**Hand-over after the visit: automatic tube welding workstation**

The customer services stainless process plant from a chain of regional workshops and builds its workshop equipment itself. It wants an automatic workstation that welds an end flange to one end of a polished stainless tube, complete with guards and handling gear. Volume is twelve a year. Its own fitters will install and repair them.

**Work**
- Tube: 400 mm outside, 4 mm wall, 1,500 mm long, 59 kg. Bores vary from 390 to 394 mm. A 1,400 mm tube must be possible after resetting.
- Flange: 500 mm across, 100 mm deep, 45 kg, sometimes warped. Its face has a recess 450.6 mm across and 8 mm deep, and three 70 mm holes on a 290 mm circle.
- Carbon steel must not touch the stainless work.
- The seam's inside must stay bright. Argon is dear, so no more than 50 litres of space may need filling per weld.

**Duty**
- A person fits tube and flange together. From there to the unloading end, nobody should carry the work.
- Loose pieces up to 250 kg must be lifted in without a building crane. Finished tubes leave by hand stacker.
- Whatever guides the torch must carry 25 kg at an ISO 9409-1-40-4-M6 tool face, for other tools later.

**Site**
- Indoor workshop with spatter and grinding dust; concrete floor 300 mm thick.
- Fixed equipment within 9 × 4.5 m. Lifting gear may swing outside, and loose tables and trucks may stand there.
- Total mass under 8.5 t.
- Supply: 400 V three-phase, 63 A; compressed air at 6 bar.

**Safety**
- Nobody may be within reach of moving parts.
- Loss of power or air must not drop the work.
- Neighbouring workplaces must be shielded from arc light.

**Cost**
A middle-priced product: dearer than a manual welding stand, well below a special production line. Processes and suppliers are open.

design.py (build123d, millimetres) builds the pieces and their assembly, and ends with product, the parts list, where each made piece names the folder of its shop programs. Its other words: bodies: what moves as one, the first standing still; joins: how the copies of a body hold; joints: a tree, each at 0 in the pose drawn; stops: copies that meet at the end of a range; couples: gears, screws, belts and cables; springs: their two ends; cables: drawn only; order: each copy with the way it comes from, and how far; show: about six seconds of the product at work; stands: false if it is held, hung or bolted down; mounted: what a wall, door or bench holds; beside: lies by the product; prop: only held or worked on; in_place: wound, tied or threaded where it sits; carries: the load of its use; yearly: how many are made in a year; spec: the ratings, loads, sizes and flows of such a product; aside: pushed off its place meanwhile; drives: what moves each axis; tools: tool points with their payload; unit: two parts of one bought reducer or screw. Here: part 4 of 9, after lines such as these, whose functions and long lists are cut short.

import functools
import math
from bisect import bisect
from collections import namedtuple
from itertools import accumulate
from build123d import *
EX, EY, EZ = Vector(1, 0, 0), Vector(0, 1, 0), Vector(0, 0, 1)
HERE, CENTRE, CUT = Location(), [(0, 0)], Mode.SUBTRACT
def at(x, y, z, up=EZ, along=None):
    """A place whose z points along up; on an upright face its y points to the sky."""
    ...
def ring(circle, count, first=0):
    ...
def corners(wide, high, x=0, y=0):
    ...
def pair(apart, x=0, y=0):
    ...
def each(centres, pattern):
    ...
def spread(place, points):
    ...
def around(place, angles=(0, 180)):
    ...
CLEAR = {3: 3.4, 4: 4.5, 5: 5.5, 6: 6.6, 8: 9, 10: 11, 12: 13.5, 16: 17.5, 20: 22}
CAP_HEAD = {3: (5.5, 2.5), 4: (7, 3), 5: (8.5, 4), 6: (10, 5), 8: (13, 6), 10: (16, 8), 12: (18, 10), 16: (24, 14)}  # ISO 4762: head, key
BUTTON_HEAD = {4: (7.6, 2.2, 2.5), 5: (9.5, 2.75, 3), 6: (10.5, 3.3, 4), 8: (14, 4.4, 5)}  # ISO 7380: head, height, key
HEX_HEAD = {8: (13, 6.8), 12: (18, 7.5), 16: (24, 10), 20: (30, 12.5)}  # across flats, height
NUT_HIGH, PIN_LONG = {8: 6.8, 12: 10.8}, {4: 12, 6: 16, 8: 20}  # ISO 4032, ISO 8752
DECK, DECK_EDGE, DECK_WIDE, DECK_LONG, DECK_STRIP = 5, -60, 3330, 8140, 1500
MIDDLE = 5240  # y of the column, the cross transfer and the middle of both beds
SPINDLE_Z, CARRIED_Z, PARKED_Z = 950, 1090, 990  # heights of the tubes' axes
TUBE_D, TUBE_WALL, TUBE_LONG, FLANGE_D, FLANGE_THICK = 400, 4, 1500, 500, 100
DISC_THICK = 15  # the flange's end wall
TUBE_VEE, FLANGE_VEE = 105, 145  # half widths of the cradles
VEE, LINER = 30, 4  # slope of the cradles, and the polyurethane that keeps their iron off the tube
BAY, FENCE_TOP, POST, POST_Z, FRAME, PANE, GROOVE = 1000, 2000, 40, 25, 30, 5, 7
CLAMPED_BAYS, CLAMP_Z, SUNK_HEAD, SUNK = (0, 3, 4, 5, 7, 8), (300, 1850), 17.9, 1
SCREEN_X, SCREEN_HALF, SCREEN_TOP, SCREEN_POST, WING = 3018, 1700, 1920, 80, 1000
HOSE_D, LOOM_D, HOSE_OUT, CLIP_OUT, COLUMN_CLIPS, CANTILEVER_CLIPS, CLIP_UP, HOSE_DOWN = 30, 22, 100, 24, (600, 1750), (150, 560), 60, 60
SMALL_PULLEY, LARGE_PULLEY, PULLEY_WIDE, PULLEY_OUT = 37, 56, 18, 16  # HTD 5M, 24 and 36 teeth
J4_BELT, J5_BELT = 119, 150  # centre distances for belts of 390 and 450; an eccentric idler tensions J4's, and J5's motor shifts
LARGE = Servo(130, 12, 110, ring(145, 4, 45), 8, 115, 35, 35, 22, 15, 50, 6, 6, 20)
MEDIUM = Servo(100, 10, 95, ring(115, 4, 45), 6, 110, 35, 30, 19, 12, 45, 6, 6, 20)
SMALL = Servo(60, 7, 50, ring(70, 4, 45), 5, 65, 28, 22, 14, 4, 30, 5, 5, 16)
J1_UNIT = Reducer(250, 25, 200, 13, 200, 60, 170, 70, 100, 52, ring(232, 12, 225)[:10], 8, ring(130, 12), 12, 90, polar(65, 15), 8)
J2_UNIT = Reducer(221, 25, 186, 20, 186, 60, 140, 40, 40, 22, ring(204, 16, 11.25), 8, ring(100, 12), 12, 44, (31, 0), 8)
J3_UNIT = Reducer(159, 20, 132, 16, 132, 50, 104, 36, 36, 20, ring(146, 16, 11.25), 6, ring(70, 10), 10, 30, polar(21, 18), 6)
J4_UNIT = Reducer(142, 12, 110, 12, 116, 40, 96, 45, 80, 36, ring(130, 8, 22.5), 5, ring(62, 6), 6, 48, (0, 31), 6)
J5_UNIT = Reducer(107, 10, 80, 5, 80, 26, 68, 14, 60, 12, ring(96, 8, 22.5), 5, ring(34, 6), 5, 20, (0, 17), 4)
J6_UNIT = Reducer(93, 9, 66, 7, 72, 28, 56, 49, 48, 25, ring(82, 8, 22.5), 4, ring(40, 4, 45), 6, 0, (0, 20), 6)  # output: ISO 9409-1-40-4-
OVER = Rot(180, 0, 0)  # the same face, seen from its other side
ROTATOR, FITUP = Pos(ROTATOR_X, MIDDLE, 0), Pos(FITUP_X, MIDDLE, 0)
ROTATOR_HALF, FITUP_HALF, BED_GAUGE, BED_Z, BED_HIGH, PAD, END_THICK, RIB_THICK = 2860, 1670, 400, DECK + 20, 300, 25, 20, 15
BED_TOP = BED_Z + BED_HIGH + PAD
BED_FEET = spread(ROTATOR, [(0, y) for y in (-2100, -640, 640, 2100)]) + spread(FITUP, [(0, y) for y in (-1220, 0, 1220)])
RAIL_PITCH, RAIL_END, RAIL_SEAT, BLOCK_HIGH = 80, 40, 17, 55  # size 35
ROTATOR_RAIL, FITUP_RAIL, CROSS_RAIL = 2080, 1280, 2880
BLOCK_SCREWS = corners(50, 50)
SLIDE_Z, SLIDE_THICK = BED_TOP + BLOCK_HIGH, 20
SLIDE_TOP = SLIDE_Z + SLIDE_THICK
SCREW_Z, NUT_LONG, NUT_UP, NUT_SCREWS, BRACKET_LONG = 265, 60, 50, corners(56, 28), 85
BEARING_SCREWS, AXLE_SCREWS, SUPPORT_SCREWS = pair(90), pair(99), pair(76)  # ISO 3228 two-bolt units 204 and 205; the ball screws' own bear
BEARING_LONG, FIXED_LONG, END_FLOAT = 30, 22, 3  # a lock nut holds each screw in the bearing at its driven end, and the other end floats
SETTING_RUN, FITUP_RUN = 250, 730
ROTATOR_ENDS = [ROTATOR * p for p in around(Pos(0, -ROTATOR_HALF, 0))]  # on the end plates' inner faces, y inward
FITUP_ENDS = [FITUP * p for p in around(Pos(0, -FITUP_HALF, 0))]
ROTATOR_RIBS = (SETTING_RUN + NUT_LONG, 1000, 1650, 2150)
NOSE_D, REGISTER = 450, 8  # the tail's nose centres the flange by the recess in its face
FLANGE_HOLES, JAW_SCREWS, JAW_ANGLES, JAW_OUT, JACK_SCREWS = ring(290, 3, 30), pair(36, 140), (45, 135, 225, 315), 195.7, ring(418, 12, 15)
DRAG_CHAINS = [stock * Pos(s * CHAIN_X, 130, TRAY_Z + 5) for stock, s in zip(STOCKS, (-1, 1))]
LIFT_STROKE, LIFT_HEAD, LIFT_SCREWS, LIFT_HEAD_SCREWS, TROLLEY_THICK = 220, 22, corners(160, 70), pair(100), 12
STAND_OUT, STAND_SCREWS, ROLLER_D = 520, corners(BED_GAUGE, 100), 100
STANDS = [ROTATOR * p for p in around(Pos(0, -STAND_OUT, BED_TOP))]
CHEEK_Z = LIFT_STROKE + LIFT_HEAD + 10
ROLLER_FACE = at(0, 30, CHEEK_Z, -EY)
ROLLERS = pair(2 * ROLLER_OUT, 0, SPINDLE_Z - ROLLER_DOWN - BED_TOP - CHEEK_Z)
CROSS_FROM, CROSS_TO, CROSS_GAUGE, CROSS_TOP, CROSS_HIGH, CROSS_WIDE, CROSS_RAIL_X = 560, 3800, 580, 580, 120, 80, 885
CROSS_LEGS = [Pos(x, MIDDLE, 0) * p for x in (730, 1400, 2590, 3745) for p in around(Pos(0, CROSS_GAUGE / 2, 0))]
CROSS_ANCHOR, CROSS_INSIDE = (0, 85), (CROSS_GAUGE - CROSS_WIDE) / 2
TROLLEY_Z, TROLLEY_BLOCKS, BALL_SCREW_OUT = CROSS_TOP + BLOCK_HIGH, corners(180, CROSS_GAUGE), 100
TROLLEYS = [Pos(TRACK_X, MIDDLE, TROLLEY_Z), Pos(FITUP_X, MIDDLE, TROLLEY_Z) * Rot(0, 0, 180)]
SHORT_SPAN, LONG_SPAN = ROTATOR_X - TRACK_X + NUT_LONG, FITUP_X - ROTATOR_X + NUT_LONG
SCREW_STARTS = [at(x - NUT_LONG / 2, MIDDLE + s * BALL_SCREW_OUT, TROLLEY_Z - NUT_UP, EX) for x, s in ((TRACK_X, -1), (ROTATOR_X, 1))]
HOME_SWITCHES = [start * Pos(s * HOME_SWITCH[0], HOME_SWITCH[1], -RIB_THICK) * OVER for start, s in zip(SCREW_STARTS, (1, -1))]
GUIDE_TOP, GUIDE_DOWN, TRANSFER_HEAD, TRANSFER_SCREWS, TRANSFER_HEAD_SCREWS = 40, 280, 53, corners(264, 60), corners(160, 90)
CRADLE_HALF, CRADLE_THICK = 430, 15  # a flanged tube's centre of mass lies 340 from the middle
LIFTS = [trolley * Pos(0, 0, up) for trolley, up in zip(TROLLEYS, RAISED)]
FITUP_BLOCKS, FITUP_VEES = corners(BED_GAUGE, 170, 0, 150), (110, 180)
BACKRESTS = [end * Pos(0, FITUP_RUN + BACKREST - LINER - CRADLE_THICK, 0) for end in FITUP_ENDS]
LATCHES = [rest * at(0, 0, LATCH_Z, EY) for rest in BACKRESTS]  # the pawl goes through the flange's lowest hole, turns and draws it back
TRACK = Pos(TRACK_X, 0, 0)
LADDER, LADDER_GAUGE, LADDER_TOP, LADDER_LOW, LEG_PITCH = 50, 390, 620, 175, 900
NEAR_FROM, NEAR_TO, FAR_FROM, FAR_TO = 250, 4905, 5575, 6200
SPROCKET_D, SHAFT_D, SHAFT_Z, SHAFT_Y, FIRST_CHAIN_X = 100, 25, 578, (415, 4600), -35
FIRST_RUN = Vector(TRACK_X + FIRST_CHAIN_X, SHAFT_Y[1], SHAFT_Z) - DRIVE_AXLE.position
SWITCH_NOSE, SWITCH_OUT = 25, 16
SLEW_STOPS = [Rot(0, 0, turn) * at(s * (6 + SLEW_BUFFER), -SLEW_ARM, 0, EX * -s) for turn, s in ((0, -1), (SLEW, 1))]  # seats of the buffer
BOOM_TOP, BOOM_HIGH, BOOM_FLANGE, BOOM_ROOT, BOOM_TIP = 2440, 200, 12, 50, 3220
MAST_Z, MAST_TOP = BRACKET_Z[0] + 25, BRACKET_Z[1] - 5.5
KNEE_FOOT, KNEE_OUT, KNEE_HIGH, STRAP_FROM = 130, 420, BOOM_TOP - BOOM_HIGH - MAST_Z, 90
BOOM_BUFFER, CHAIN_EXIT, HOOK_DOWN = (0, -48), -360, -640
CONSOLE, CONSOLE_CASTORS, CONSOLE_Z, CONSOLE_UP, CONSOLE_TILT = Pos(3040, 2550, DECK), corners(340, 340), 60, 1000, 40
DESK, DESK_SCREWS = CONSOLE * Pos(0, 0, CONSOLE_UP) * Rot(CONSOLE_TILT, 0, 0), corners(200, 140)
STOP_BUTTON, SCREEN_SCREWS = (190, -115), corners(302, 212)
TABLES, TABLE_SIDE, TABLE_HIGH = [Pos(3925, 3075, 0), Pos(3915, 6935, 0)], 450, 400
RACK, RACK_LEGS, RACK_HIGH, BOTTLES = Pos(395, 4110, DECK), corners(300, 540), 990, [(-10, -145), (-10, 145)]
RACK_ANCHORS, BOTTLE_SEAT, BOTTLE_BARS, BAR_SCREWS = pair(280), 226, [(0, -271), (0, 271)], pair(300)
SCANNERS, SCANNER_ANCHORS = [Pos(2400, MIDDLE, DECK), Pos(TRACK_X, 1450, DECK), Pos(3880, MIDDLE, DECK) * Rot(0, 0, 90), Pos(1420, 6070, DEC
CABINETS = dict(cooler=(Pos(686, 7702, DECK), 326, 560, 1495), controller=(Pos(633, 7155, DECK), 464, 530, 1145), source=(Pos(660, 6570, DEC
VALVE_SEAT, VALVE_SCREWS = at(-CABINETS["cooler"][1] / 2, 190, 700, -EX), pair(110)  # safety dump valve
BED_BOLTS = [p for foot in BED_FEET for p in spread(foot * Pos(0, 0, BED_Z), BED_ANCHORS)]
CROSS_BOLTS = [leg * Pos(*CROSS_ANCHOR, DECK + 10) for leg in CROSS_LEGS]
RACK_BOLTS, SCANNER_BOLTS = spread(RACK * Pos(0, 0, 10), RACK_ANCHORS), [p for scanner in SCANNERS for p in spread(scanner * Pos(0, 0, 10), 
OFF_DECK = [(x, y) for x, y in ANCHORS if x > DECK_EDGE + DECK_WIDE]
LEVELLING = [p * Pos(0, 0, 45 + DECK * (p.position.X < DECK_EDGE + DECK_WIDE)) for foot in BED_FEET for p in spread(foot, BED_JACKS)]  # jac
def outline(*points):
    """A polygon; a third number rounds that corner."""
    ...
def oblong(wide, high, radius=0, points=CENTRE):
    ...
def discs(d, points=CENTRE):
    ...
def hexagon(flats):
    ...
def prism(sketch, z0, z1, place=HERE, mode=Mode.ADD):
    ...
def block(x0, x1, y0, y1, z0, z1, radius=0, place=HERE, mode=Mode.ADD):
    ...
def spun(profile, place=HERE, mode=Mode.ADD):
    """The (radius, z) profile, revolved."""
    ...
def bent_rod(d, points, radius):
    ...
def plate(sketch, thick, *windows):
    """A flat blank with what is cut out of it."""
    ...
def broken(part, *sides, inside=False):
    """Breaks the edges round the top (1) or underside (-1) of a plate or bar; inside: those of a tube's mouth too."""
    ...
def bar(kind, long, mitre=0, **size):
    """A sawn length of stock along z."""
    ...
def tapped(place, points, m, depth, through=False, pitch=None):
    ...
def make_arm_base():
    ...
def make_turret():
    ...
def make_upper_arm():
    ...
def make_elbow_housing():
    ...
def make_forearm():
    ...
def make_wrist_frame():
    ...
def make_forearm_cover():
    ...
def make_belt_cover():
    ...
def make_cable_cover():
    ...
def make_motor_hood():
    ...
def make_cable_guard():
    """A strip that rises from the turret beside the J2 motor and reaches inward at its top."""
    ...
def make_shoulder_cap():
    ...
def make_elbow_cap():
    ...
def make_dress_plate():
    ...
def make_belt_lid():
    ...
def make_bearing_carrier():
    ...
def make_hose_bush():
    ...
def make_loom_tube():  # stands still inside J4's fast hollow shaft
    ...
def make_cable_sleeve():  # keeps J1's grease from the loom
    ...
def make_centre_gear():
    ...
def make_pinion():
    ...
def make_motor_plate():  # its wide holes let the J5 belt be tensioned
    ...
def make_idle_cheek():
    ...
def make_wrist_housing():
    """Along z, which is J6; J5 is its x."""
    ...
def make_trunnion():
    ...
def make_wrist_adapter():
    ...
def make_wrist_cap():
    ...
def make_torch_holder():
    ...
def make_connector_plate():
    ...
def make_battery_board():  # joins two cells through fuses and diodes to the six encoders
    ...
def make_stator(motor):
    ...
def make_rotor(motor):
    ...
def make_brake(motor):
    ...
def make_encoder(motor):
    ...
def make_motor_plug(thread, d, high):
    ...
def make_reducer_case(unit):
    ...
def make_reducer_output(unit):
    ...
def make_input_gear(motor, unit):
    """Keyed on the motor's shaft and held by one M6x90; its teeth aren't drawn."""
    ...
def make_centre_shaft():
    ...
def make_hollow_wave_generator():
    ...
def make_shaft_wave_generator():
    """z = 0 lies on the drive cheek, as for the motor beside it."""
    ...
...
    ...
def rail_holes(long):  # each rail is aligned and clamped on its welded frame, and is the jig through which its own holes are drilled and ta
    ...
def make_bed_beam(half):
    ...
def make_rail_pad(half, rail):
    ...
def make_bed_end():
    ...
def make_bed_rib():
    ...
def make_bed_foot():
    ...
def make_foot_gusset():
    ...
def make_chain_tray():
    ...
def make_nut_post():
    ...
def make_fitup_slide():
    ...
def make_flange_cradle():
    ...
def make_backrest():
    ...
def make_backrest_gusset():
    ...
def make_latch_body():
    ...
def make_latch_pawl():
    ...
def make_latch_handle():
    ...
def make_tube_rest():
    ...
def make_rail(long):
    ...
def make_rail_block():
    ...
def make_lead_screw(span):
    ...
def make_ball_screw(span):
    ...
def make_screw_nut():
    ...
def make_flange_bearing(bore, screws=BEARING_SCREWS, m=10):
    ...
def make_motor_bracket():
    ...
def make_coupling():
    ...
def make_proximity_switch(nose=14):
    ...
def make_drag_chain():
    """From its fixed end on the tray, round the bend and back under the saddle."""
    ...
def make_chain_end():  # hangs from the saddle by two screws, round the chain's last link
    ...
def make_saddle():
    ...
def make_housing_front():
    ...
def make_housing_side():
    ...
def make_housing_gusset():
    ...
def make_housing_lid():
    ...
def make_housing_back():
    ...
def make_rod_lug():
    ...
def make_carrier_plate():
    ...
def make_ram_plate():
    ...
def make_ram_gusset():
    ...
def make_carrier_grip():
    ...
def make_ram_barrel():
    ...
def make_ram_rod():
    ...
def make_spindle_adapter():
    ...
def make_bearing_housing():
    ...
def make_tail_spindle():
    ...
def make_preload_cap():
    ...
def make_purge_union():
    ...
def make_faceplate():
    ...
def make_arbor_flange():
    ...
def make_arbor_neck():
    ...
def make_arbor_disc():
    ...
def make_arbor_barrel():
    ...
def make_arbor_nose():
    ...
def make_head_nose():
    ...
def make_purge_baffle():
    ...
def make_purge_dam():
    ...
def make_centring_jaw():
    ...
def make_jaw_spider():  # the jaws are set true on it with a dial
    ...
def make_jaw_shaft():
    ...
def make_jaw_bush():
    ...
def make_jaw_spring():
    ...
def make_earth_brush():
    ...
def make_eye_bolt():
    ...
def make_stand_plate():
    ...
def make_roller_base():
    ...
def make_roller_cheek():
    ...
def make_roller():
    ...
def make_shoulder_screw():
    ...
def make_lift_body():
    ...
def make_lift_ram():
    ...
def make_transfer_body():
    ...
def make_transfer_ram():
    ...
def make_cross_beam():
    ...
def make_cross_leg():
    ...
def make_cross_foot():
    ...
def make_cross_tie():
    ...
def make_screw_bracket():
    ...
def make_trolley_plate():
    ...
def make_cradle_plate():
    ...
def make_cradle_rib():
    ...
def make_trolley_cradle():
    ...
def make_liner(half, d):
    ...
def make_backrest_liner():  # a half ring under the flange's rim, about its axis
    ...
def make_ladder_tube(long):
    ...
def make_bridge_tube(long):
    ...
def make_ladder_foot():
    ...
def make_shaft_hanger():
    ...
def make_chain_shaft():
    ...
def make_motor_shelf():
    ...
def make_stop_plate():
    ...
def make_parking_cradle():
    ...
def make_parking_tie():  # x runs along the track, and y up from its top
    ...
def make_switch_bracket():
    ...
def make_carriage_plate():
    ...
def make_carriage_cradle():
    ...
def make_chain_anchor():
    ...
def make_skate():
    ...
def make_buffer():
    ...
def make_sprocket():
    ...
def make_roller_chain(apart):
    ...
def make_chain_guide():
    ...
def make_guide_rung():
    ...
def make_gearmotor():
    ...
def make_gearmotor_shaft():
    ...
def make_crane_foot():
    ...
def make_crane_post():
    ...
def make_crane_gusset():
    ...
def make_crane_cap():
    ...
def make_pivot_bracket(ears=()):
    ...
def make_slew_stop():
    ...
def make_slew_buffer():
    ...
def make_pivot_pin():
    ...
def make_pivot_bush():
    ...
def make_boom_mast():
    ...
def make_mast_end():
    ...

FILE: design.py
def make_boom_flange():
    with BuildPart() as part:
        bar("rect", BOOM_TIP - BOOM_ROOT, w=140, h=BOOM_FLANGE)
    return part.part


def make_boom_web():
    with BuildPart() as part:
        plate(oblong(BOOM_TIP - BOOM_ROOT, BOOM_HIGH - 2 * BOOM_FLANGE, 0, [((BOOM_TIP + BOOM_ROOT) / 2, 0)]), 8)
    return part.part


def make_boom_knee():
    with BuildPart() as part:
        plate(outline((0, 0), (KNEE_FOOT, 0), (KNEE_OUT, KNEE_HIGH - 40), (KNEE_OUT, KNEE_HIGH), (0, KNEE_HIGH)), 12)
    return part.part


def make_knee_strap():
    with BuildPart() as part:
        bar("rect", 440, w=100, h=8)
    return part.part


def make_knee_rib():
    with BuildPart() as part:
        plate(oblong(50, BOOM_TOP - BOOM_HIGH - MAST_Z - 60), 10)
        broken(part, 1, -1)
    return part.part


def make_boom_stop():
    with BuildPart() as part:
        plate(oblong(55, BOOM_HIGH - 2 * BOOM_FLANGE), 12)
        tapped(Pos(0, 0, 12), [BOOM_BUFFER], 8, 12, through=True)
    return part.part


def make_light_tube(long):
    with BuildPart() as part:
        bar("box", long, w=40, h=40, wall=3, r=4)
    return part.part


def trolley_side(turn):
    prism(oblong(260, 190, 30, [(0, 25)]), 74, 86, turn * at(0, 0, 0, EX))
    for y in (-65, 65):
        spun([(0, 30), (40, 30), (40, 71.5), (50, 72), (50, 74), (0, 74)], turn * at(0, y, BOOM_FLANGE + 40, EX))
        prism(discs(28), 45, 74, turn * at(0, y, -15, EX))  # roller against tipping


def make_hoist_trolley():
    with BuildPart() as part:
        trolley_side(HERE)
        block(-74, 75, -30, 30, -70, -30)
        block(86, 240, -130, 150, -20, 115, 20)  # travel motor
        block(-30, 30, -25, 25, -110, -70)
    return part.part


def make_trolley_cheek():
    with BuildPart() as part:
        trolley_side(Rot(0, 0, 180))
        block(-135, -86, -110, 110, -20, 110, 14)
    return part.part


def make_hoist():
    with BuildPart() as part:
        prism(oblong(230, 190, 40, [(0, -205)]), -110, 110, at(0, 0, 0, EX))
        prism(oblong(250, 170, 24, [(0, -205)]), -205, -110, at(0, 0, 0, EX))
        spun([(0, 110), (80, 110), (80, 260, 20), (0, 260)], at(0, 0, -205, EX))
        spun([(0, CHAIN_EXIT), (12, CHAIN_EXIT), (22, -350), (22, -295), (0, -295)])
    return part.part


def make_hoist_hook():
    with BuildPart() as part:
        spun([(0, -80), (22, -80), (28, -30), (8, 0), (0, 0)])
        bent_rod(20, [(0, 0, -75), (0, 0, -110), (0, -40, -150), (0, 0, -200), (0, 42, -155)], 24)
    return part.part


# ======== Console, stands, rack and what stands about the cell
def make_console_foot():
    with BuildPart() as part:
        plate(oblong(375, 375, 10), 12, discs(40))
        broken(part, 1, -1)
        tapped(Pos(0, 0, 12), CONSOLE_CASTORS, 10, 12, through=True)
    return part.part


def make_console_weight():  # under the foot, against tipping
    with BuildPart() as part:
        plate(oblong(280, 360, 10), 25, discs(80))
    return part.part


def make_console_post():
    with BuildPart() as part:
        bar("box", CONSOLE_UP - CONSOLE_Z - 12, mitre=CONSOLE_TILT, w=90, h=90, wall=4, r=6)
    return part.part


def make_console_plate():
    with BuildPart() as part:
        plate(oblong(240, 180, 10), 6, discs(CLEAR[6], DESK_SCREWS), discs(40))
    return part.part


def make_castor():
    with BuildPart() as part:
        spun([(0, -CONSOLE_Z), (22, -CONSOLE_Z), (22, -50), (9, -46), (9, -8), (20, -8), (20, 0), (5, 0), (5, 11), (0, 11)])  # levelling foot
        block(-15, 15, -44, 16, -38, -8, 4)
        prism(discs(44, [(-40, 24 - CONSOLE_Z)]), -9, 9, at(0, 0, 0, EX))
    return part.part


def make_panel_case():
    with BuildPart() as part:
        prism(oblong(520, 390, 14), 0, 130)
        chamfer(part.edges().group_by(Axis.Z)[-1], 8)
        prism(oblong(430, 300, 4), 124, 130, mode=CUT)
        prism(oblong(40, 40, 14, corners(484, 354)), 0, 132)  # corner caps
        prism(oblong(444, 314, 4) - oblong(440, 310, 2), 128, 130, mode=CUT)  # seam of the front frame
        prism(oblong(290, 200), 90, 130, mode=CUT)
        prism(discs(22, [STOP_BUTTON]), 90, 130, mode=CUT)
        prism(discs(6, DESK_SCREWS), 0, 14, mode=CUT)
        prism(discs(4, SCREEN_SCREWS), 114, 124, mode=CUT)
        for s in (-1, 1):
            bent_rod(16, [(s * 255, -150, 90), (s * 295, -150, 90), (s * 295, 150, 90), (s * 255, 150, 90)], 20)
    return part.part


def make_touch_screen():
    with BuildPart() as part:
        prism(oblong(290, 200), 92, 124)
        prism(oblong(314, 224, 4), 124, 128)
        prism(discs(CLEAR[4], SCREEN_SCREWS), 124, 128, mode=CUT)
    return part.part


def make_stop_button():
    with BuildPart() as part:
        spun([(0, -30), (11, -30), (11, 0), (15, 0), (15, 10), (10, 10), (10, 18), (20, 18), (18, 30), (0, 32)])
    return part.part


def make_table_top():
    with BuildPart() as part:
        plate(oblong(TABLE_SIDE - 80, TABLE_SIDE + 20, 10), 10, discs(70))
        broken(part, 1, -1)
    return part.part


def make_table_block():
    with BuildPart() as part:
        plate(oblong(76, 76, 6), 10)  # no higher than the table's top, so that the work meets only the liner
    return part.part


def make_table_liner():
    with BuildPart() as part:
        prism(oblong(TABLE_SIDE - 84, TABLE_SIDE + 16, 8) - discs(70), 0, LINER)
    return part.part


def make_rack_top():  # each seat is open toward its end of the rack
    with BuildPart() as part:
        plate(oblong(340, 580, 6), 5, discs(BOTTLE_SEAT, BOTTLES), oblong(BOTTLE_SEAT, 2 * BOTTLES[1][1], 0, [(x, 2 * y) for x, y in BOTTLES]))
        broken(part, 1, -1)
        tapped(Pos(0, 0, 5), each(BOTTLE_BARS, BAR_SCREWS), 8, 5, through=True)
    return part.part


def make_bottle_bar():
    with BuildPart() as part:
        plate(oblong(330, 26, 6), 5, discs(CLEAR[8], BAR_SCREWS))
    return part.part


def make_thumb_screw():  # DIN 464
    with BuildPart() as part:
        spun([*shank(8, 16), (8, 0), (8, 12), (15, 12), (15, 18), (0, 18)])
    return part.part


def make_rack_floor():
    with BuildPart() as part:
        plate(oblong(360, 600, 6), 10, discs(CLEAR[12], RACK_ANCHORS))
    return part.part


def make_scanner():
    with BuildPart() as part:
        plate(oblong(150, 90, 6), 10, discs(CLEAR[12], SCANNER_ANCHORS))
        prism(oblong(84, 84, 12), 10, 70)
        spun([(0, 70), (30, 70), (40, 108), (0, 108)])
    return part.part


def make_earth_stud():
    with BuildPart() as part:
        prism(discs(8), -9, 28)
        prism(hexagon(13), 0, 18)
    return part.part


def make_gas_bottle():
    with BuildPart() as part:
        spun([(0, 0), (110, 0, 10), (110, 1210, 110), (36, 1320), (36, 1350), (16, 1352), (16, 1415), (32, 1418), (32, 1440), (0, 1440)])
    return part.part


def make_cabinet(wide, deep, high):
    with BuildPart() as part:
        prism(oblong(wide, deep, 4), 0, high)  # doors, vents and glands aren't drawn
    return part.part


def make_cooler_cabinet():
    with BuildPart() as part:
        add(make_cabinet(*CABINETS["cooler"][1:]))
        prism(discs(6, VALVE_SCREWS), -12, 0, VALVE_SEAT, CUT)
    return part.part


def make_dump_valve():
    with BuildPart() as part:
        plate(oblong(130, 80, 5), 6, discs(CLEAR[6], VALVE_SCREWS))
        block(-44, 44, -40, 40, 6, 76, 4)
        prism(oblong(30, 40, 3, pair(44, 0, 58)), 20, 60)  # two solenoids
        prism(discs(44), 40, 130, at(0, 0, 41, -EY))  # silencer
    return part.part


def make_stacker_frame():
    with BuildPart() as part:
        for s in (-1, 1):
            block(-50, 50, s * 225 - 25, s * 225 + 25, 90, 1860)
            block(-42, 42, s * 215 - 25, s * 215 + 25, 130, 1860, mode=CUT)  # mast channel
            block(-560, 60, s * 320 - 25, s * 320 + 25, 30, 90)
            block(50, 300, s * 240 - 22, s * 240 + 22, 150, 195)
            prism(discs(36, [(275, s * 240)]), 100, 240)
        block(-60, 70, -320, 320, 50, 130)
        prism(outline((-70, -265, 20), (130, -265, 70), (130, 265, 70), (-70, 265, 20), (-70, 185), (60, 185, 30), (60, -185, 30), (-70, -185)), 1860, 1875)
        block(50, 62, -250, 250, 950, 1030)
        bent_rod(24, [(55, -225, 990), (240, -225, 990), (240, 225, 990), (55, 225, 990)], 70)
    return part.part


def make_stacker_ram():
    with BuildPart() as part:
        spun([(0, 130), (36, 130), (36, 900), (20, 900), (20, 1300), (0, 1300)], Pos(10, 0, 0))
        prism(discs(120, [(10, 1330)]), -22, 22, at(0, 0, 0, -EY))  # chain wheel
        block(-56, -46, -14, 14, 600, 1335)
    return part.part


def make_stacker_wheel(d):
    with BuildPart() as part:
        prism(discs(d), -22, 22)
        fillet(part.edges().filter_by(GeomType.CIRCLE), 6)
    return part.part


def make_stacker_carriage():
    with BuildPart() as part:
        for z in (-30, 230):
            block(-90, -62, -300, 300, z, z + 80)
        for s in (-1, 1):
            block(-62, 30, s * 180 - 8, s * 180 + 8, -30, 310)
            prism(discs(83.8, [(0, 12), (0, 268)]), s * 212 - 27.8, s * 212 + 27.8, at(0, 0, 0, -EY))  # mast rollers
        bent_rod(20, [(-76, -288, 300), (-76, -288, 850), (-76, 288, 850), (-76, 288, 300)], 70)
        prism(discs(12, [(-76, y) for y in (-170, -58, 58, 170)]), 300, 850)
        block(-84, -68, -288, 288, 400, 416)
    return part.part


def make_stacker_fork():
    with BuildPart() as part:
        prism(outline((-90, 310), (-120, 310), (-120, 0, 40), (-590, 0), (-590, 22), (-650, 22), (-650, -16), (-90, -30, 60)), -35, 35, at(0, 0, 0, -EY))
    return part.part


def make_fork_liner():  # from the fork's heel to over its tip
    with BuildPart() as part:
        prism(outline((-120 - LINER, 300), (-120 - LINER, LINER, 40 - LINER), (LINER - 590, LINER), (LINER - 590, 22 + LINER), (-650, 22 + LINER), (-650, 22), (-590, 22), (-590, 0), (-120, 0, 40), (-120, 300)), -35, 35, at(0, 0, 0, -EY))
    return part.part


# ======== The work
def make_work_tube():
    with BuildPart() as part:
        bar("tube", TUBE_LONG, d=TUBE_D, wall=TUBE_WALL)
    return part.part


def make_end_disc():
    with BuildPart() as part:
        plate(discs(FLANGE_D - 30), DISC_THICK, discs(70, FLANGE_HOLES), discs(16, [(0, 130)]))
    return part.part

def make_end_flange():
    r, seat, bore = FLANGE_D / 2, NOSE_D / 2 + 0.3, TUBE_D / 2 - TUBE_WALL
    with BuildPart() as part:
        add(make_end_disc())
        spun([(seat, 0), (seat, 3 - REGISTER), (seat + 3, -REGISTER), (r - 12, -REGISTER), (r, 4), (r, FLANGE_THICK - 6), (r - 6, FLANGE_THICK), (bore, FLANGE_THICK), (bore, FLANGE_THICK - 12), (r - 16, FLANGE_THICK - 12), (r - 16, 0)])
    return part.part


def make_ring_flange():
    with BuildPart() as part:
        spun([(200, 0), (250, 0), (250, 70, 14), (215, 100), (200, 100)])
    return part.part


# ======== Standard fasteners: the head bears on z = 0
def shank(m, long):
    return [(0, -long), (m / 2 - 0.5, -long), (m / 2, 0.5 - long), (m / 2, 0)]


def make_cap_screw(m, long):
    head, key = CAP_HEAD[m]
    with BuildPart() as part:
        spun([*shank(m, long), (head / 2, 0), (head / 2, 0.9 * m), (head * 0.45, m), (0, m)])
        prism(hexagon(key), 0.45 * m, m, mode=CUT)
    return part.part


def make_button_screw(m, long):
    head, high, key = BUTTON_HEAD[m]
    with BuildPart() as part:
        spun([*shank(m, long), (head / 2, 0), (head / 2, 0.15 * high), (head * 0.45, 0.4 * high), (head * 0.22, high), (0, high)])
        prism(hexagon(key), 0.4 * high, high, mode=CUT)
    return part.part


def make_sunk_screw(m, long):  # ISO 10642
    with BuildPart() as part:
        spun([*shank(m, long)[:-1], (m / 2, (m - SUNK_HEAD) / 2), (SUNK_HEAD / 2, 0), (0, 0)])
        prism(hexagon(5), -3, 0, mode=CUT)
    return part.part


def make_hex_bolt(m, long):
    flats, high = HEX_HEAD[m]
    with BuildPart() as part:
        spun([*shank(m, long), (0, 0)])
        prism(hexagon(flats), 0, high)
    return part.part


def make_anchor(m, grip):
    with BuildPart() as part:
        prism(discs(m), -grip, 1.3 * m)  # the length in the concrete isn't drawn
        prism(discs(2 * m), 0, 2.5)
        prism(hexagon(HEX_HEAD[m][0]), 2.5, 2.5 + 0.85 * m)
    return part.part


def make_nut(m):
    with BuildPart() as part:
        plate(hexagon(HEX_HEAD[m][0]), NUT_HIGH[m], discs(m))
    return part.part


def make_lock_nut():  # DIN 981 KM4
    with BuildPart() as part:
        plate(discs(32), 6, discs(20), oblong(4, 4, 0, ring(32, 4)))
    return part.part


def make_dowel(d):  # ISO 8752, about its middle
    with BuildPart() as part:
        prism(discs(d + 0.04) - discs(0.6 * d), -PIN_LONG[d] / 2, PIN_LONG[d] / 2)
    return part.part


def make_set_screw(m, long):
    with BuildPart() as part:
        spun([*shank(m, long), (0, 0)])
        prism(hexagon(m / 2), -m / 2, 0, mode=CUT)
    return part.part


if __name__ == "__main__":
    floor_plate_a = make_floor_plate(0)
    floor_plate_b = make_floor_plate(1)
    floor_plate_c = make_floor_plate(2)
    floor_plate_d = make_floor_plate(3)
    floor_plate_e = make_floor_plate(4)
    floor_plate_f = make_floor_plate(5)
    shim = make_shim()
    fence_post = make_fence_post()
    fence_stile = make_fence_stile()
    fence_rail = make_fence_rail()
    door_rail = make_door_rail()
    handle_rail = make_handle_rail()
    door_track = make_door_track()
    stop_spacer = make_stop_spacer()
    screen_post = make_screen_post()
    screen_wing = make_screen_wing()
    screen_beam = make_screen_beam()
    door_guide = make_door_guide()
    track_block = make_track_block()
    fence_pane = make_fence_pane()
    wing_pane = make_wing_pane()
    side_pane = make_side_pane()
    screen_foot = make_screen_foot(0)
    far_screen_foot = make_screen_foot(1)
    pane_clip = make_pane_clip()
    column_cap = make_column_cap()
    column_foot = make_column_foot()
    column_gusset = make_column_gusset()
    knee_gusset = make_knee_gusset()
    mounting_flange = make_mounting_flange()
    long_rib = make_long_rib()
    short_rib = make_short_rib()
    feeder_cheek = make_feeder_cheek()
    feeder_plate = make_feeder_plate()
    bed_end = make_bed_end()
    bed_rib = make_bed_rib()
    bed_foot = make_bed_foot()
    foot_gusset = make_foot_gusset()
    chain_tray = make_chain_tray()
    fitup_slide = make_fitup_slide()
    flange_cradle = make_flange_cradle()
    backrest = make_backrest()
    backrest_gusset = make_backrest_gusset()
    tube_rest = make_tube_rest()
    carrier_plate = make_carrier_plate()
    ram_plate = make_ram_plate()
    ram_gusset = make_ram_gusset()
    stand_plate = make_stand_plate()
    roller_base = make_roller_base()
    roller_cheek = make_roller_cheek()
    cross_foot = make_cross_foot()
    screw_bracket = make_screw_bracket()
    trolley_plate = make_trolley_plate()
    cradle_plate = make_cradle_plate()
    cradle_rib = make_cradle_rib()
    trolley_cradle = make_trolley_cradle()
    ladder_foot = make_ladder_foot()
    shaft_hanger = make_shaft_hanger()
    motor_shelf = make_motor_shelf()
    stop_plate = make_stop_plate()
    switch_bracket = make_switch_bracket()
    parking_cradle = make_parking_cradle()
    carriage_plate = make_carriage_plate()
    carriage_cradle = make_carriage_cradle()
    column_tube = make_column_tube()
    cantilever = make_cantilever()
    nut_post = make_nut_post()
    cross_beam = make_cross_beam()
    cross_leg = make_cross_leg()
    cross_tie = make_cross_tie()
    guide_rung = make_guide_rung()
    rotator_beam = make_bed_beam(ROTATOR_HALF)
    fitup_beam = make_bed_beam(FITUP_HALF)
    rotator_pad = make_rail_pad(ROTATOR_HALF, ROTATOR_RAIL)
    fitup_pad = make_rail_pad(FITUP_HALF, FITUP_RAIL)
    long_stringer = make_ladder_tube(NEAR_TO - NEAR_FROM)
    short_stringer = make_ladder_tube(FAR_TO - FAR_FROM)
    ladder_leg = make_ladder_tube(LADDER_TOP - LADDER - DECK - 10)
    ladder_rung = make_ladder_tube(LADDER_GAUGE - LADDER)
    ladder_brace = make_ladder_tube(LEG_PITCH - LADDER)
    parking_tie = make_parking_tie()
    track_bridge = make_bridge_tube(2 * CROSS_INSIDE)
    track_stub = make_bridge_tube(95)
    chain_shaft = make_chain_shaft()
    saddle = make_saddle()
    housing_front = make_housing_front()
    housing_side = make_housing_side()
    housing_gusset = make_housing_gusset()
    housing_lid = make_housing_lid()
    housing_back = make_housing_back()
    rod_lug = make_rod_lug()
    rack_top = make_rack_top()
    bottle_bar = make_bottle_bar()
    rack_floor = make_rack_floor()
    rack_leg = make_light_tube(RACK_HIGH - 15)
    spindle_adapter = make_spindle_adapter()
    bearing_housing = make_bearing_housing()
    tail_spindle = make_tail_spindle()
    preload_cap = make_preload_cap()
    pivot_pin = make_pivot_pin()
    faceplate = make_faceplate()
    arbor_flange = make_arbor_flange()
    arbor_disc = make_arbor_disc()
    arbor_nose = make_arbor_nose()
    head_nose = make_head_nose()
    purge_baffle = make_purge_baffle()
    centring_jaw = make_centring_jaw()
    jaw_spider = make_jaw_spider()
    jaw_spring = make_jaw_spring()
    arbor_neck = make_arbor_neck()
    arbor_barrel = make_arbor_barrel()
    roller = make_roller()
    crane_foot = make_crane_foot()
    crane_gusset = make_crane_gusset()
    crane_cap = make_crane_cap()
    pivot_bracket = make_pivot_bracket()
    stop_bracket = make_pivot_bracket(SLEW_STOPS)
    slew_stop = make_slew_stop()
    mast_end = make_mast_end()
    boom_web = make_boom_web()
    boom_knee = make_boom_knee()
    knee_rib = make_knee_rib()
    knee_strap = make_knee_strap()
    boom_stop = make_boom_stop()
    console_foot = make_console_foot()
    console_weight = make_console_weight()
    console_plate = make_console_plate()
    table_top = make_table_top()
    table_block = make_table_block()
    table_liner = make_table_liner()
    crane_post = make_crane_post()
    boom_mast = make_boom_mast()
    boom_flange = make_boom_flange()
    console_post = make_console_post()
    festoon_arm = make_light_tube(320)
    festoon_rail = make_light_tube(2750)
    table_leg = make_ladder_tube(TABLE_HIGH)
    pivot_bush = make_pivot_bush()
    arm_base = make_arm_base()
    turret = make_turret()
    upper_arm = make_upper_arm()
    elbow_housing = make_elbow_housing()
    forearm = make_forearm()
    wrist_frame = make_wrist_frame()
    forearm_cover = make_forearm_cover()
    motor_hood = make_motor_hood()
    cable_guard = make_cable_guard()
    belt_cover = make_belt_cover()
    cable_cover = make_cable_cover()
    wrist_cap = make_wrist_cap()
    shoulder_cap = make_shoulder_cap()
    elbow_cap = make_elbow_cap()
    dress_plate = make_dress_plate()
    motor_plate = make_motor_plate()
    belt_lid = make_belt_lid()
    bearing_carrier = make_bearing_carrier()
    connector_plate = make_connector_plate()
    hose_bush = make_hose_bush()
    wrist_adapter = make_wrist_adapter()
    cable_sleeve = make_cable_sleeve()
    trunnion = make_trunnion()
    centre_gear = make_centre_gear()
    pinion = make_pinion()
    idle_cheek = make_idle_cheek()
    wrist_housing = make_wrist_housing()
    torch_holder = make_torch_holder()
    battery_board = make_battery_board()
    post_foot = make_post_foot()
    post_cap = make_post_cap(POST, 8)
    panel_clamp = make_panel_clamp()
    screen_cap = make_post_cap(SCREEN_POST, 6.88)
    door_hanger = make_door_hanger()
    door_handle = make_door_handle()
    door_switch = make_door_switch()
    door_bolt = make_door_bolt()
    switch_tag = make_switch_tag()
    scanner = make_scanner()
    earth_stud = make_earth_stud()
    wire_feeder = make_wire_feeder()
    rotator_rail = make_rail(ROTATOR_RAIL)
    fitup_rail = make_rail(FITUP_RAIL)
    cross_rail = make_rail(CROSS_RAIL)
    rail_block = make_rail_block()
    setting_screw = make_lead_screw(SETTING_RUN + NUT_LONG)
    fitup_screw = make_lead_screw(FITUP_RUN + NUT_LONG)
    lead_nut = make_screw_nut()
    short_ball_screw = make_ball_screw(SHORT_SPAN)
    long_ball_screw = make_ball_screw(LONG_SPAN)
    ball_nut = make_screw_nut()
    flange_bearing = make_flange_bearing(20)
    support_bearing = make_flange_bearing(20, SUPPORT_SCREWS, 8)
    thrust_bearing = make_flange_bearing(20)
    axle_bearing = make_flange_bearing(SHAFT_D, AXLE_SCREWS)
    motor_bracket = make_motor_bracket()
    coupling = make_coupling()
    lock_nut = make_lock_nut()
    proximity_switch = make_proximity_switch()
    track_switch = make_proximity_switch(SWITCH_NOSE)
    drag_chain = make_drag_chain()
    chain_end = make_chain_end()
    ram_barrel = make_ram_barrel()
    ram_rod = make_ram_rod()
    carrier_grip = make_carrier_grip()
    bearing_cup = make_ring(95, 78.05, 23)
    bearing_cone = make_ring(78, 60, 23)
    purge_union = make_purge_union()
    jaw_bush = make_jaw_bush()
    jaw_shaft = make_jaw_shaft()
    jaw_washer = make_ring(44, 13.5, 4)
    earth_brush = make_earth_brush()
    eye_bolt = make_eye_bolt()
    shoulder_screw = make_shoulder_screw()
    lift_body = make_lift_body()
    lift_ram = make_lift_ram()
    transfer_body = make_transfer_body()
    transfer_ram = make_transfer_ram()
    skate = make_skate()
    buffer = make_buffer()
    slew_buffer = make_slew_buffer()
    sprocket = make_sprocket()
    carriage_chain = make_roller_chain(SHAFT_Y[1] - SHAFT_Y[0])
    drive_chain = make_roller_chain(FIRST_RUN.length)
    chain_guide = make_chain_guide()
    chain_anchor = make_chain_anchor()
    tube_liner = make_liner(TUBE_VEE, TUBE_D)
    flange_liner = make_liner(FLANGE_VEE, FLANGE_D)
    backrest_liner = make_backrest_liner()
    latch_body = make_latch_body()
    latch_pawl = make_latch_pawl()
    latch_handle = make_latch_handle()
    gearmotor = make_gearmotor()
    gearmotor_shaft = make_gearmotor_shaft()
    hoist_trolley = make_hoist_trolley()
    trolley_cheek = make_trolley_cheek()
    hoist = make_hoist()
    hoist_hook = make_hoist_hook()
    castor = make_castor()
    panel_case = make_panel_case()
    touch_screen = make_touch_screen()
    stop_button = make_stop_button()
    stop_station = make_stop_station()
    gas_bottle = make_gas_bottle()
    thumb_screw = make_thumb_screw()
    cooler_cabinet = make_cooler_cabinet()
    dump_valve = make_dump_valve()
    control_cabinet = make_cabinet(*CABINETS["controller"][1:])
    welding_source = make_cabinet(*CABINETS["source"][1:])
    stacker_frame = make_stacker_frame()
    stacker_ram = make_stacker_ram()
    stacker_wheel = make_stacker_wheel(80)
    stacker_castor = make_stacker_wheel(100)
    stacker_carriage = make_stacker_carriage()
    stacker_fork = make_stacker_fork()
    fork_liner = make_fork_liner()
    work_tube = make_work_tube()
    end_flange = make_end_flange()
    purge_dam = make_purge_dam()
    end_disc = make_end_disc()
    ring_flange = make_ring_flange()
    centre_shaft = make_centre_shaft()
    large_input_gear = make_input_gear(LARGE, J2_UNIT)
    medium_input_gear = make_input_gear(MEDIUM, J3_UNIT)
    j4_wave_generator = make_hollow_wave_generator()
    j5_wave_generator = make_shaft_wave_generator()
    j6_wave_generator = make_hub_wave_generator()
    small_pulley = make_pulley(SMALL_PULLEY)
    large_pulley = make_pulley(LARGE_PULLEY)
    hollow_pulley = make_pulley(LARGE_PULLEY, J4_UNIT.neck + 0.01)
    j4_belt = make_j4_belt()
    idler_hub = make_idler_hub()
    idler_roller = make_idler_roller()
    j5_belt = make_belt(J5_BELT)
    guard_washer = make_ring(22, 6.6, 2)
    pinion_washer = make_ring(28, 6.6, 3)
    wrist_bearing_outer = make_ring(37, 29.2, 7)
    wrist_bearing_inner = make_ring(28.8, 25, 7)
    pulley_bearing_outer = make_ring(58, 51.2, 7)
    pulley_bearing_inner = make_ring(50.8, 45, 7)
    large_motor_seal = make_o_ring(LARGE.pilot)
    medium_motor_seal = make_o_ring(MEDIUM.pilot)
    grease_plug = make_set_screw(10, 10)
    gas_plug = make_set_screw(10, 10)
    spring_pin = make_ring(8.04, 5, 40)
    stop_pin = make_stop_pin()
    dowel_8x20 = make_dowel(8)
    dowel_6x16 = make_dowel(6)
    dowel_4x12 = make_dowel(4)
    shaft_seal = make_shaft_seal()
    loom_tube = make_loom_tube()
    loom_liner = make_ring(35.9, 33.2, 8)
    port_liner = make_ring(51.9, 49, 9)
    cheek_liner = make_ring(25.9, 23, 12)
    trunnion_liner = make_ring(15.9, 13, 20)
    housing_grommet = make_grommet(32, 3)
    console_grommet = make_grommet(40, 12)
    blanking_plug = make_blanking_plug()
    clutch = make_clutch()
    torch = make_torch()
    seam_sensor = make_seam_sensor()
    battery_holder = make_battery_holder()
    cell = make_cell()
    socket = make_socket()
    large_plug = make_motor_plug(LARGE.plug, 28, 32)
    small_plug = make_motor_plug(SMALL.plug, 20, 9)
    cable_clip = make_cable_clip(LOOM_D + 1, CLIP_OUT)
    hose_holder = make_cable_clip(HOSE_D + 2, HOSE_OUT)
    standoff = make_standoff()
    large_motor_stator = make_stator(LARGE)
    large_motor_rotor = make_rotor(LARGE)
    large_motor_brake = make_brake(LARGE)
    large_motor_encoder = make_encoder(LARGE)
    medium_motor_stator = make_stator(MEDIUM)
    medium_motor_rotor = make_rotor(MEDIUM)
    medium_motor_brake = make_brake(MEDIUM)
    medium_motor_encoder = make_encoder(MEDIUM)
    small_motor_stator = make_stator(SMALL)
    small_motor_rotor = make_rotor(SMALL)
    small_motor_brake = make_brake(SMALL)
    small_motor_encoder = make_encoder(SMALL)
    j1_reducer_case = make_reducer_case(J1_UNIT)
    j1_reducer_output = make_reducer_output(J1_UNIT)
    large_reducer_case = make_reducer_case(J2_UNIT)
    large_reducer_output = make_reducer_output(J2_UNIT)
    j3_reducer_case = make_reducer_case(J3_UNIT)
    j3_reducer_output = make_reducer_output(J3_UNIT)
    j4_reducer_case = make_reducer_case(J4_UNIT)
    j4_reducer_output = make_reducer_output(J4_UNIT)
    j5_reducer_case = make_reducer_case(J5_UNIT)
    j5_reducer_output = make_reducer_output(J5_UNIT)
    j6_reducer_case = make_reducer_case(J6_UNIT)
    j6_reducer_output = make_reducer_output(J6_UNIT)
    anchor_m20x170 = make_anchor(20, 25)
    button_screw_m6x12 = make_button_screw(6, 12)
    cap_screw_m8x30 = make_cap_screw(8, 30)
    cap_screw_m8x25 = make_cap_screw(8, 25)
    cap_screw_m8x35 = make_cap_screw(8, 35)
    cap_screw_m10x130 = make_cap_screw(10, 130)
    cap_screw_m10x25 = make_cap_screw(10, 25)
    anchor_m12x80 = make_anchor(12, 15)
    cap_screw_m10x30 = make_cap_screw(10, 30)
    cap_screw_m5x16 = make_cap_screw(5, 16)
    cap_screw_m6x30 = make_cap_screw(6, 30)
    cap_screw_m8x45 = make_cap_screw(8, 45)
    cap_screw_m6x90 = make_cap_screw(6, 90)
    cap_screw_m12x40 = make_cap_screw(12, 40)
    hex_bolt_m12x30 = make_hex_bolt(12, 30)
    hex_bolt_m16x45 = make_hex_bolt(16, 45)
    cap_screw_m8x20 = make_cap_screw(8, 20)
    button_screw_m6x10 = make_button_screw(6, 10)
    anchor_m20x250 = make_anchor(20, 30)
    cap_screw_m8x16 = make_cap_screw(8, 16)
    cap_screw_m5x20 = make_cap_screw(5, 20)
    cap_screw_m8x40 = make_cap_screw(8, 40)
    cap_screw_m3x6 = make_cap_screw(3, 6)
    button_screw_m4x8 = make_button_screw(4, 8)
    button_screw_m5x12 = make_button_screw(5, 12)
    cap_screw_m6x20 = make_cap_screw(6, 20)
    cap_screw_m6x16 = make_cap_screw(6, 16)
    cap_screw_m12x35 = make_cap_screw(12, 35)
    jack_screw = make_cap_screw(12, 35)
    cap_screw_m5x12 = make_cap_screw(5, 12)
    button_screw_m5x16 = make_button_screw(5, 16)
    button_screw_m4x10 = make_button_screw(4, 10)
    cap_screw_m10x35 = make_cap_screw(10, 35)
    cap_screw_m6x25 = make_cap_screw(6, 25)
    cap_screw_m8x110 = make_cap_screw(8, 110)
    cap_screw_m4x45 = make_cap_screw(4, 45)
    cap_screw_m4x16 = make_cap_screw(4, 16)
    cap_screw_m4x40 = make_cap_screw(4, 40)
    cap_screw_m4x30 = make_cap_screw(4, 30)
    cap_screw_m16x45 = make_cap_screw(16, 45)
    button_screw_m6x50 = make_button_screw(6, 50)
    button_screw_m8x20 = make_button_screw(8, 20)
    anchor_m12x120 = make_anchor(12, 25)
    button_screw_m8x50 = make_button_screw(8, 50)
    sunk_screw_m8x40 = make_sunk_screw(8, 40)
    sunk_screw_m8x50 = make_sunk_screw(8, 50)
    button_screw_m6x40 = make_button_screw(6, 40)
    button_screw_m8x16 = make_button_screw(8, 16)
    nut_m8 = make_nut(8)
    nut_m12 = make_nut(12)
    washer_m10 = make_ring(20, 10.5, 2)
    washer_m12 = make_ring(24, 13, 2.5)
    cap_screw_m8x80 = make_cap_screw(8, 80)
    cap_screw_m8x50 = make_cap_screw(8, 50)
    button_screw_m4x20 = make_button_screw(4, 20)
    cap_screw_m12x25 = make_cap_screw(12, 25)
    cap_screw_m12x30 = make_cap_screw(12, 30)
    cap_screw_m5x35 = make_cap_screw(5, 35)
    cap_screw_m10x20 = make_cap_screw(10, 20)
    assembly = Compound(children=[
        HERE * floor_plate_a,  # Floor plate A-1
        HERE * floor_plate_b,  # Floor plate B-1
        HERE * floor_plate_c,  # Floor plate C-1
        HERE * floor_plate_d,  # Floor plate D-1
        HERE * floor_plate_e,  # Floor plate E-1
        HERE * floor_plate_f,  # Floor plate F-1
        *[p * shim for p in spread(HERE, OFF_DECK)],  # Shim
        *[p * rotator_beam for p in spread(ROTATOR * at(0, -ROTATOR_HALF, BED_Z + BED_HIGH / 2, EY), pair(BED_GAUGE))],  # Rotator beam
        *[end * at(0, y, SCREW_Z, EY) * bed_rib for end in ROTATOR_ENDS for y in ROTATOR_RIBS],  # Bed rib
        *[p * rotator_pad for p in spread(ROTATOR * at(0, -ROTATOR_HALF, BED_TOP - PAD / 2, EY), pair(BED_GAUGE))],  # Rotator pad
        *[end * at(0, 0, SCREW_Z, -EY) * bed_end for end in ROTATOR_ENDS],  # Bed end
        *[foot * Pos(0, 0, DECK) * bed_foot for foot in BED_FEET[:4]],  # Bed foot
        *[foot * p * foot_gusset for foot in BED_FEET[:4] for y in (-60, 70) for p in around(at(250, y, BED_Z, -EY))],  # Foot gusset
        *[chain * Pos(0, -490, -8) * chain_tray for chain in DRAG_CHAINS],  # Chain tray
        *[p * fitup_beam for p in spread(FITUP * at(0, -FITUP_HALF, BED_Z + BED_HIGH / 2, EY), pair(BED_GAUGE))],  # Fitup beam
        *[end * at(0, y, SCREW_Z, EY) * bed_rib for end in FITUP_ENDS for y in (FITUP_RUN + NUT_LONG, 1400)],  # Bed rib
        *[p * fitup_pad for p in spread(FITUP * at(0, -FITUP_HALF, BED_TOP - PAD / 2, EY), pair(BED_GAUGE))],  # Fitup pad
        *[end * at(0, 0, SCREW_Z, -EY) * bed_end for end in FITUP_ENDS],  # Bed end
        *[foot * Pos(0, 0, DECK) * bed_foot for foot in BED_FEET[4:]],  # Bed foot
        *[foot * p * foot_gusset for foot in BED_FEET[4:] for y in (-60, 70) for p in around(at(250, y, BED_Z, -EY))],  # Foot gusset
        *[p * anchor_m20x170 for p in BED_BOLTS],  # Anchor M20x170
        *[p * hex_bolt_m16x45 for p in LEVELLING],  # Hex bolt M16x45
        *[p * drag_chain for p in DRAG_CHAINS],  # Drag chain
        *[p * button_screw_m6x12 for chain in DRAG_CHAINS for p in spread(chain * Pos(0, 0, 5), pair(50))],  # Button screw M6x12
        *[p * rotator_rail for end in ROTATOR_ENDS for p in spread(end * Pos(0, 5, BED_TOP), pair(BED_GAUGE))],  # Rotator rail
        *[p * cap_screw_m8x30 for end in ROTATOR_ENDS for y in rail_holes(ROTATOR_RAIL) for p in spread(end * Pos(0, 5 + y, BED_TOP + RAIL_SEAT), pair(BED_GAUGE))],  # Cap screw M8x30
        *[p * fitup_rail for end in FITUP_ENDS for p in spread(end * Pos(0, 5, BED_TOP), pair(BED_GAUGE))],  # Fitup rail
        *[p * cap_screw_m8x30 for end in FITUP_ENDS for y in rail_holes(FITUP_RAIL) for p in spread(end * Pos(0, 5 + y, BED_TOP + RAIL_SEAT), pair(BED_GAUGE))],  # Cap screw M8x30
        *[end * at(0, FITUP_RUN + NUT_LONG + RIB_THICK, SCREW_Z, EY) * flange_bearing for end in FITUP_ENDS],  # Flange bearing
        *[p * cap_screw_m10x25 for end in FITUP_ENDS for p in spread(end * at(0, FITUP_RUN + NUT_LONG + RIB_THICK + 12, SCREW_Z, EY), BEARING_SCREWS)],  # Cap screw M10x25
        *[p * rail_block for end in FITUP_ENDS for p in spread(end * Pos(0, FITUP_RUN, BED_TOP), FITUP_BLOCKS)],  # Rail block
        *[end * Pos(0, FITUP_RUN, SLIDE_Z) * fitup_slide for end in FITUP_ENDS],  # Fitup slide
        *[end * at(0, FITUP_RUN + y, SLIDE_TOP, EY) * flange_cradle for end in FITUP_ENDS for y in FITUP_VEES],  # Flange cradle
        *[end * at(0, FITUP_RUN + y, SPINDLE_Z, EY) * flange_liner for end in FITUP_ENDS for y in FITUP_VEES],  # Flange liner
        *[rest * at(0, 0, SLIDE_TOP, EY) * backrest for rest in BACKRESTS],  # Backrest
        *[rest * at(0, CRADLE_THICK, SPINDLE_Z, EY) * backrest_liner for rest in BACKRESTS],  # Backrest liner
        *[rest * at(x, 0, SLIDE_TOP, -EX) * backrest_gusset for rest in BACKRESTS for x in (-104, 116)],  # Backrest gusset
        *[p * latch_body for p in LATCHES],  # Latch body
        *[p * latch_pawl for p in LATCHES],  # Latch pawl
        *[p * latch_handle for p in LATCHES],  # Latch handle
        *[p * cap_screw_m8x35 for end in FITUP_ENDS for p in spread(end * Pos(0, FITUP_RUN, SLIDE_TOP), each(FITUP_BLOCKS, BLOCK_SCREWS))],  # Cap screw M8x35
        *[end * Pos(0, FITUP_RUN + NUT_LONG / 2, SCREW_Z + NUT_UP) * nut_post for end in FITUP_ENDS],  # Nut post
        *[end * at(0, FITUP_RUN, SCREW_Z, EY) * lead_nut for end in FITUP_ENDS],  # Lead nut
        *[p * cap_screw_m10x130 for end in FITUP_ENDS for p in spread(end * Pos(0, FITUP_RUN + NUT_LONG / 2, SLIDE_TOP), NUT_SCREWS)],  # Cap screw M10x130
        *[end * at(0, 0, SCREW_Z, EY) * fitup_screw for end in FITUP_ENDS],  # Fitup screw
        *[end * at(0, -END_THICK, SCREW_Z, -EY) * flange_bearing for end in FITUP_ENDS],  # Flange bearing
        *[p * cap_screw_m10x25 for end in FITUP_ENDS for p in spread(end * at(0, -END_THICK - 12, SCREW_Z, -EY), BEARING_SCREWS)],  # Cap screw M10x25
        *[end * at(0, -END_THICK - BEARING_LONG, SCREW_Z, -EY) * lock_nut for end in FITUP_ENDS],  # Lock nut
        *[stand * lift_body for stand in STANDS],  # Lift body
        *[stand * Pos(0, 0, LIFT_STROKE) * lift_ram for stand in STANDS],  # Lift ram
        *[stand * stand_plate for stand in STANDS],  # Stand plate
        *[p * cap_screw_m8x25 for stand in STANDS for p in spread(stand * Pos(0, 0, TROLLEY_THICK), LIFT_SCREWS)],  # Cap screw M8x25
        *[p * cap_screw_m10x25 for stand in STANDS for p in spread(stand * Pos(0, 0, TROLLEY_THICK), STAND_SCREWS)],  # Cap screw M10x25
        *[stand * Pos(0, 0, CHEEK_Z - 10) * roller_base for stand in STANDS],  # Roller base
        *[stand * at(0, 50, CHEEK_Z, -EY) * roller_cheek for stand in STANDS],  # Roller cheek
        *[p * cap_screw_m10x25 for stand in STANDS for p in spread(stand * Pos(0, 0, CHEEK_Z), LIFT_HEAD_SCREWS)],  # Cap screw M10x25
        *[p * roller for stand in STANDS for p in spread(stand * ROLLER_FACE, ROLLERS)],  # Roller

        *[p * shoulder_screw for stand in STANDS for p in spread(stand * ROLLER_FACE, ROLLERS)],  # Shoulder screw
        *[p * cross_beam for p in spread(at(CROSS_FROM, MIDDLE, CROSS_TOP - CROSS_HIGH / 2, EX), pair(CROSS_GAUGE))],  # Cross beam
        *[at(x, MIDDLE - CROSS_INSIDE, CROSS_TOP - CROSS_HIGH / 2, EY) * cross_tie for x in (CROSS_FROM + 45, CROSS_TO - 45)],  # Cross tie
        *[leg * Pos(0, 0, DECK + 10) * cross_leg for leg in CROSS_LEGS],  # Cross leg
        *[leg * Pos(0, 0, DECK) * cross_foot for leg in CROSS_LEGS],  # Cross foot
        TRACK * at(-LADDER_GAUGE / 2, MIDDLE - CROSS_INSIDE, LADDER_TOP - 50, EY) * track_bridge,  # Track bridge-1
        *[TRACK * Pos(LADDER_GAUGE / 2, MIDDLE, 0) * p * track_stub for p in around(at(0, -CROSS_INSIDE, LADDER_TOP - 50, EY))],  # Track stub
        *[SCREW_STARTS[0] * Pos(0, 0, z) * screw_bracket for z in (-RIB_THICK, SHORT_SPAN)],  # Screw bracket
        *[SCREW_STARTS[1] * Pos(0, 0, z) * Rot(0, 180, 0) * screw_bracket for z in (0, LONG_SPAN + RIB_THICK)],  # Screw bracket
        *[p * anchor_m12x80 for p in CROSS_BOLTS],  # Anchor M12x80
        *[p * scanner for p in SCANNERS],  # Scanner
        *[p * anchor_m12x80 for p in SCANNER_BOLTS],  # Anchor M12x80
        *[p * cross_rail for p in spread(at(CROSS_RAIL_X, MIDDLE, CROSS_TOP, EZ, -EY), pair(CROSS_GAUGE))],  # Cross rail
        *[p * cap_screw_m8x25 for x in rail_holes(CROSS_RAIL) for p in spread(at(CROSS_RAIL_X + x, MIDDLE, CROSS_TOP + RAIL_SEAT, EZ, -EY), pair(CROSS_GAUGE))],  # Cap screw M8x25
        *[start * Pos(0, 0, -RIB_THICK) * OVER * support_bearing for start in SCREW_STARTS],  # Support bearing
        *[p * cap_screw_m8x25 for start in SCREW_STARTS for p in spread(start * Pos(0, 0, -RIB_THICK - 12) * OVER, SUPPORT_SCREWS)],  # Cap screw M8x25
        *[p * proximity_switch for p in HOME_SWITCHES],  # Proximity switch
        *[p * Rot(0, 0, 90) * rail_block for trolley in TROLLEYS for p in spread(trolley * Pos(0, 0, -BLOCK_HIGH), TROLLEY_BLOCKS)],  # Rail block
        *[trolley * transfer_body for trolley in TROLLEYS],  # Transfer body
        *[lift * transfer_ram for lift in LIFTS],  # Transfer ram
        *[trolley * trolley_plate for trolley in TROLLEYS],  # Trolley plate
        *[p * cap_screw_m8x25 for trolley in TROLLEYS for p in spread(trolley * Pos(0, 0, TROLLEY_THICK + 14), TRANSFER_SCREWS)],  # Cap screw M8x25
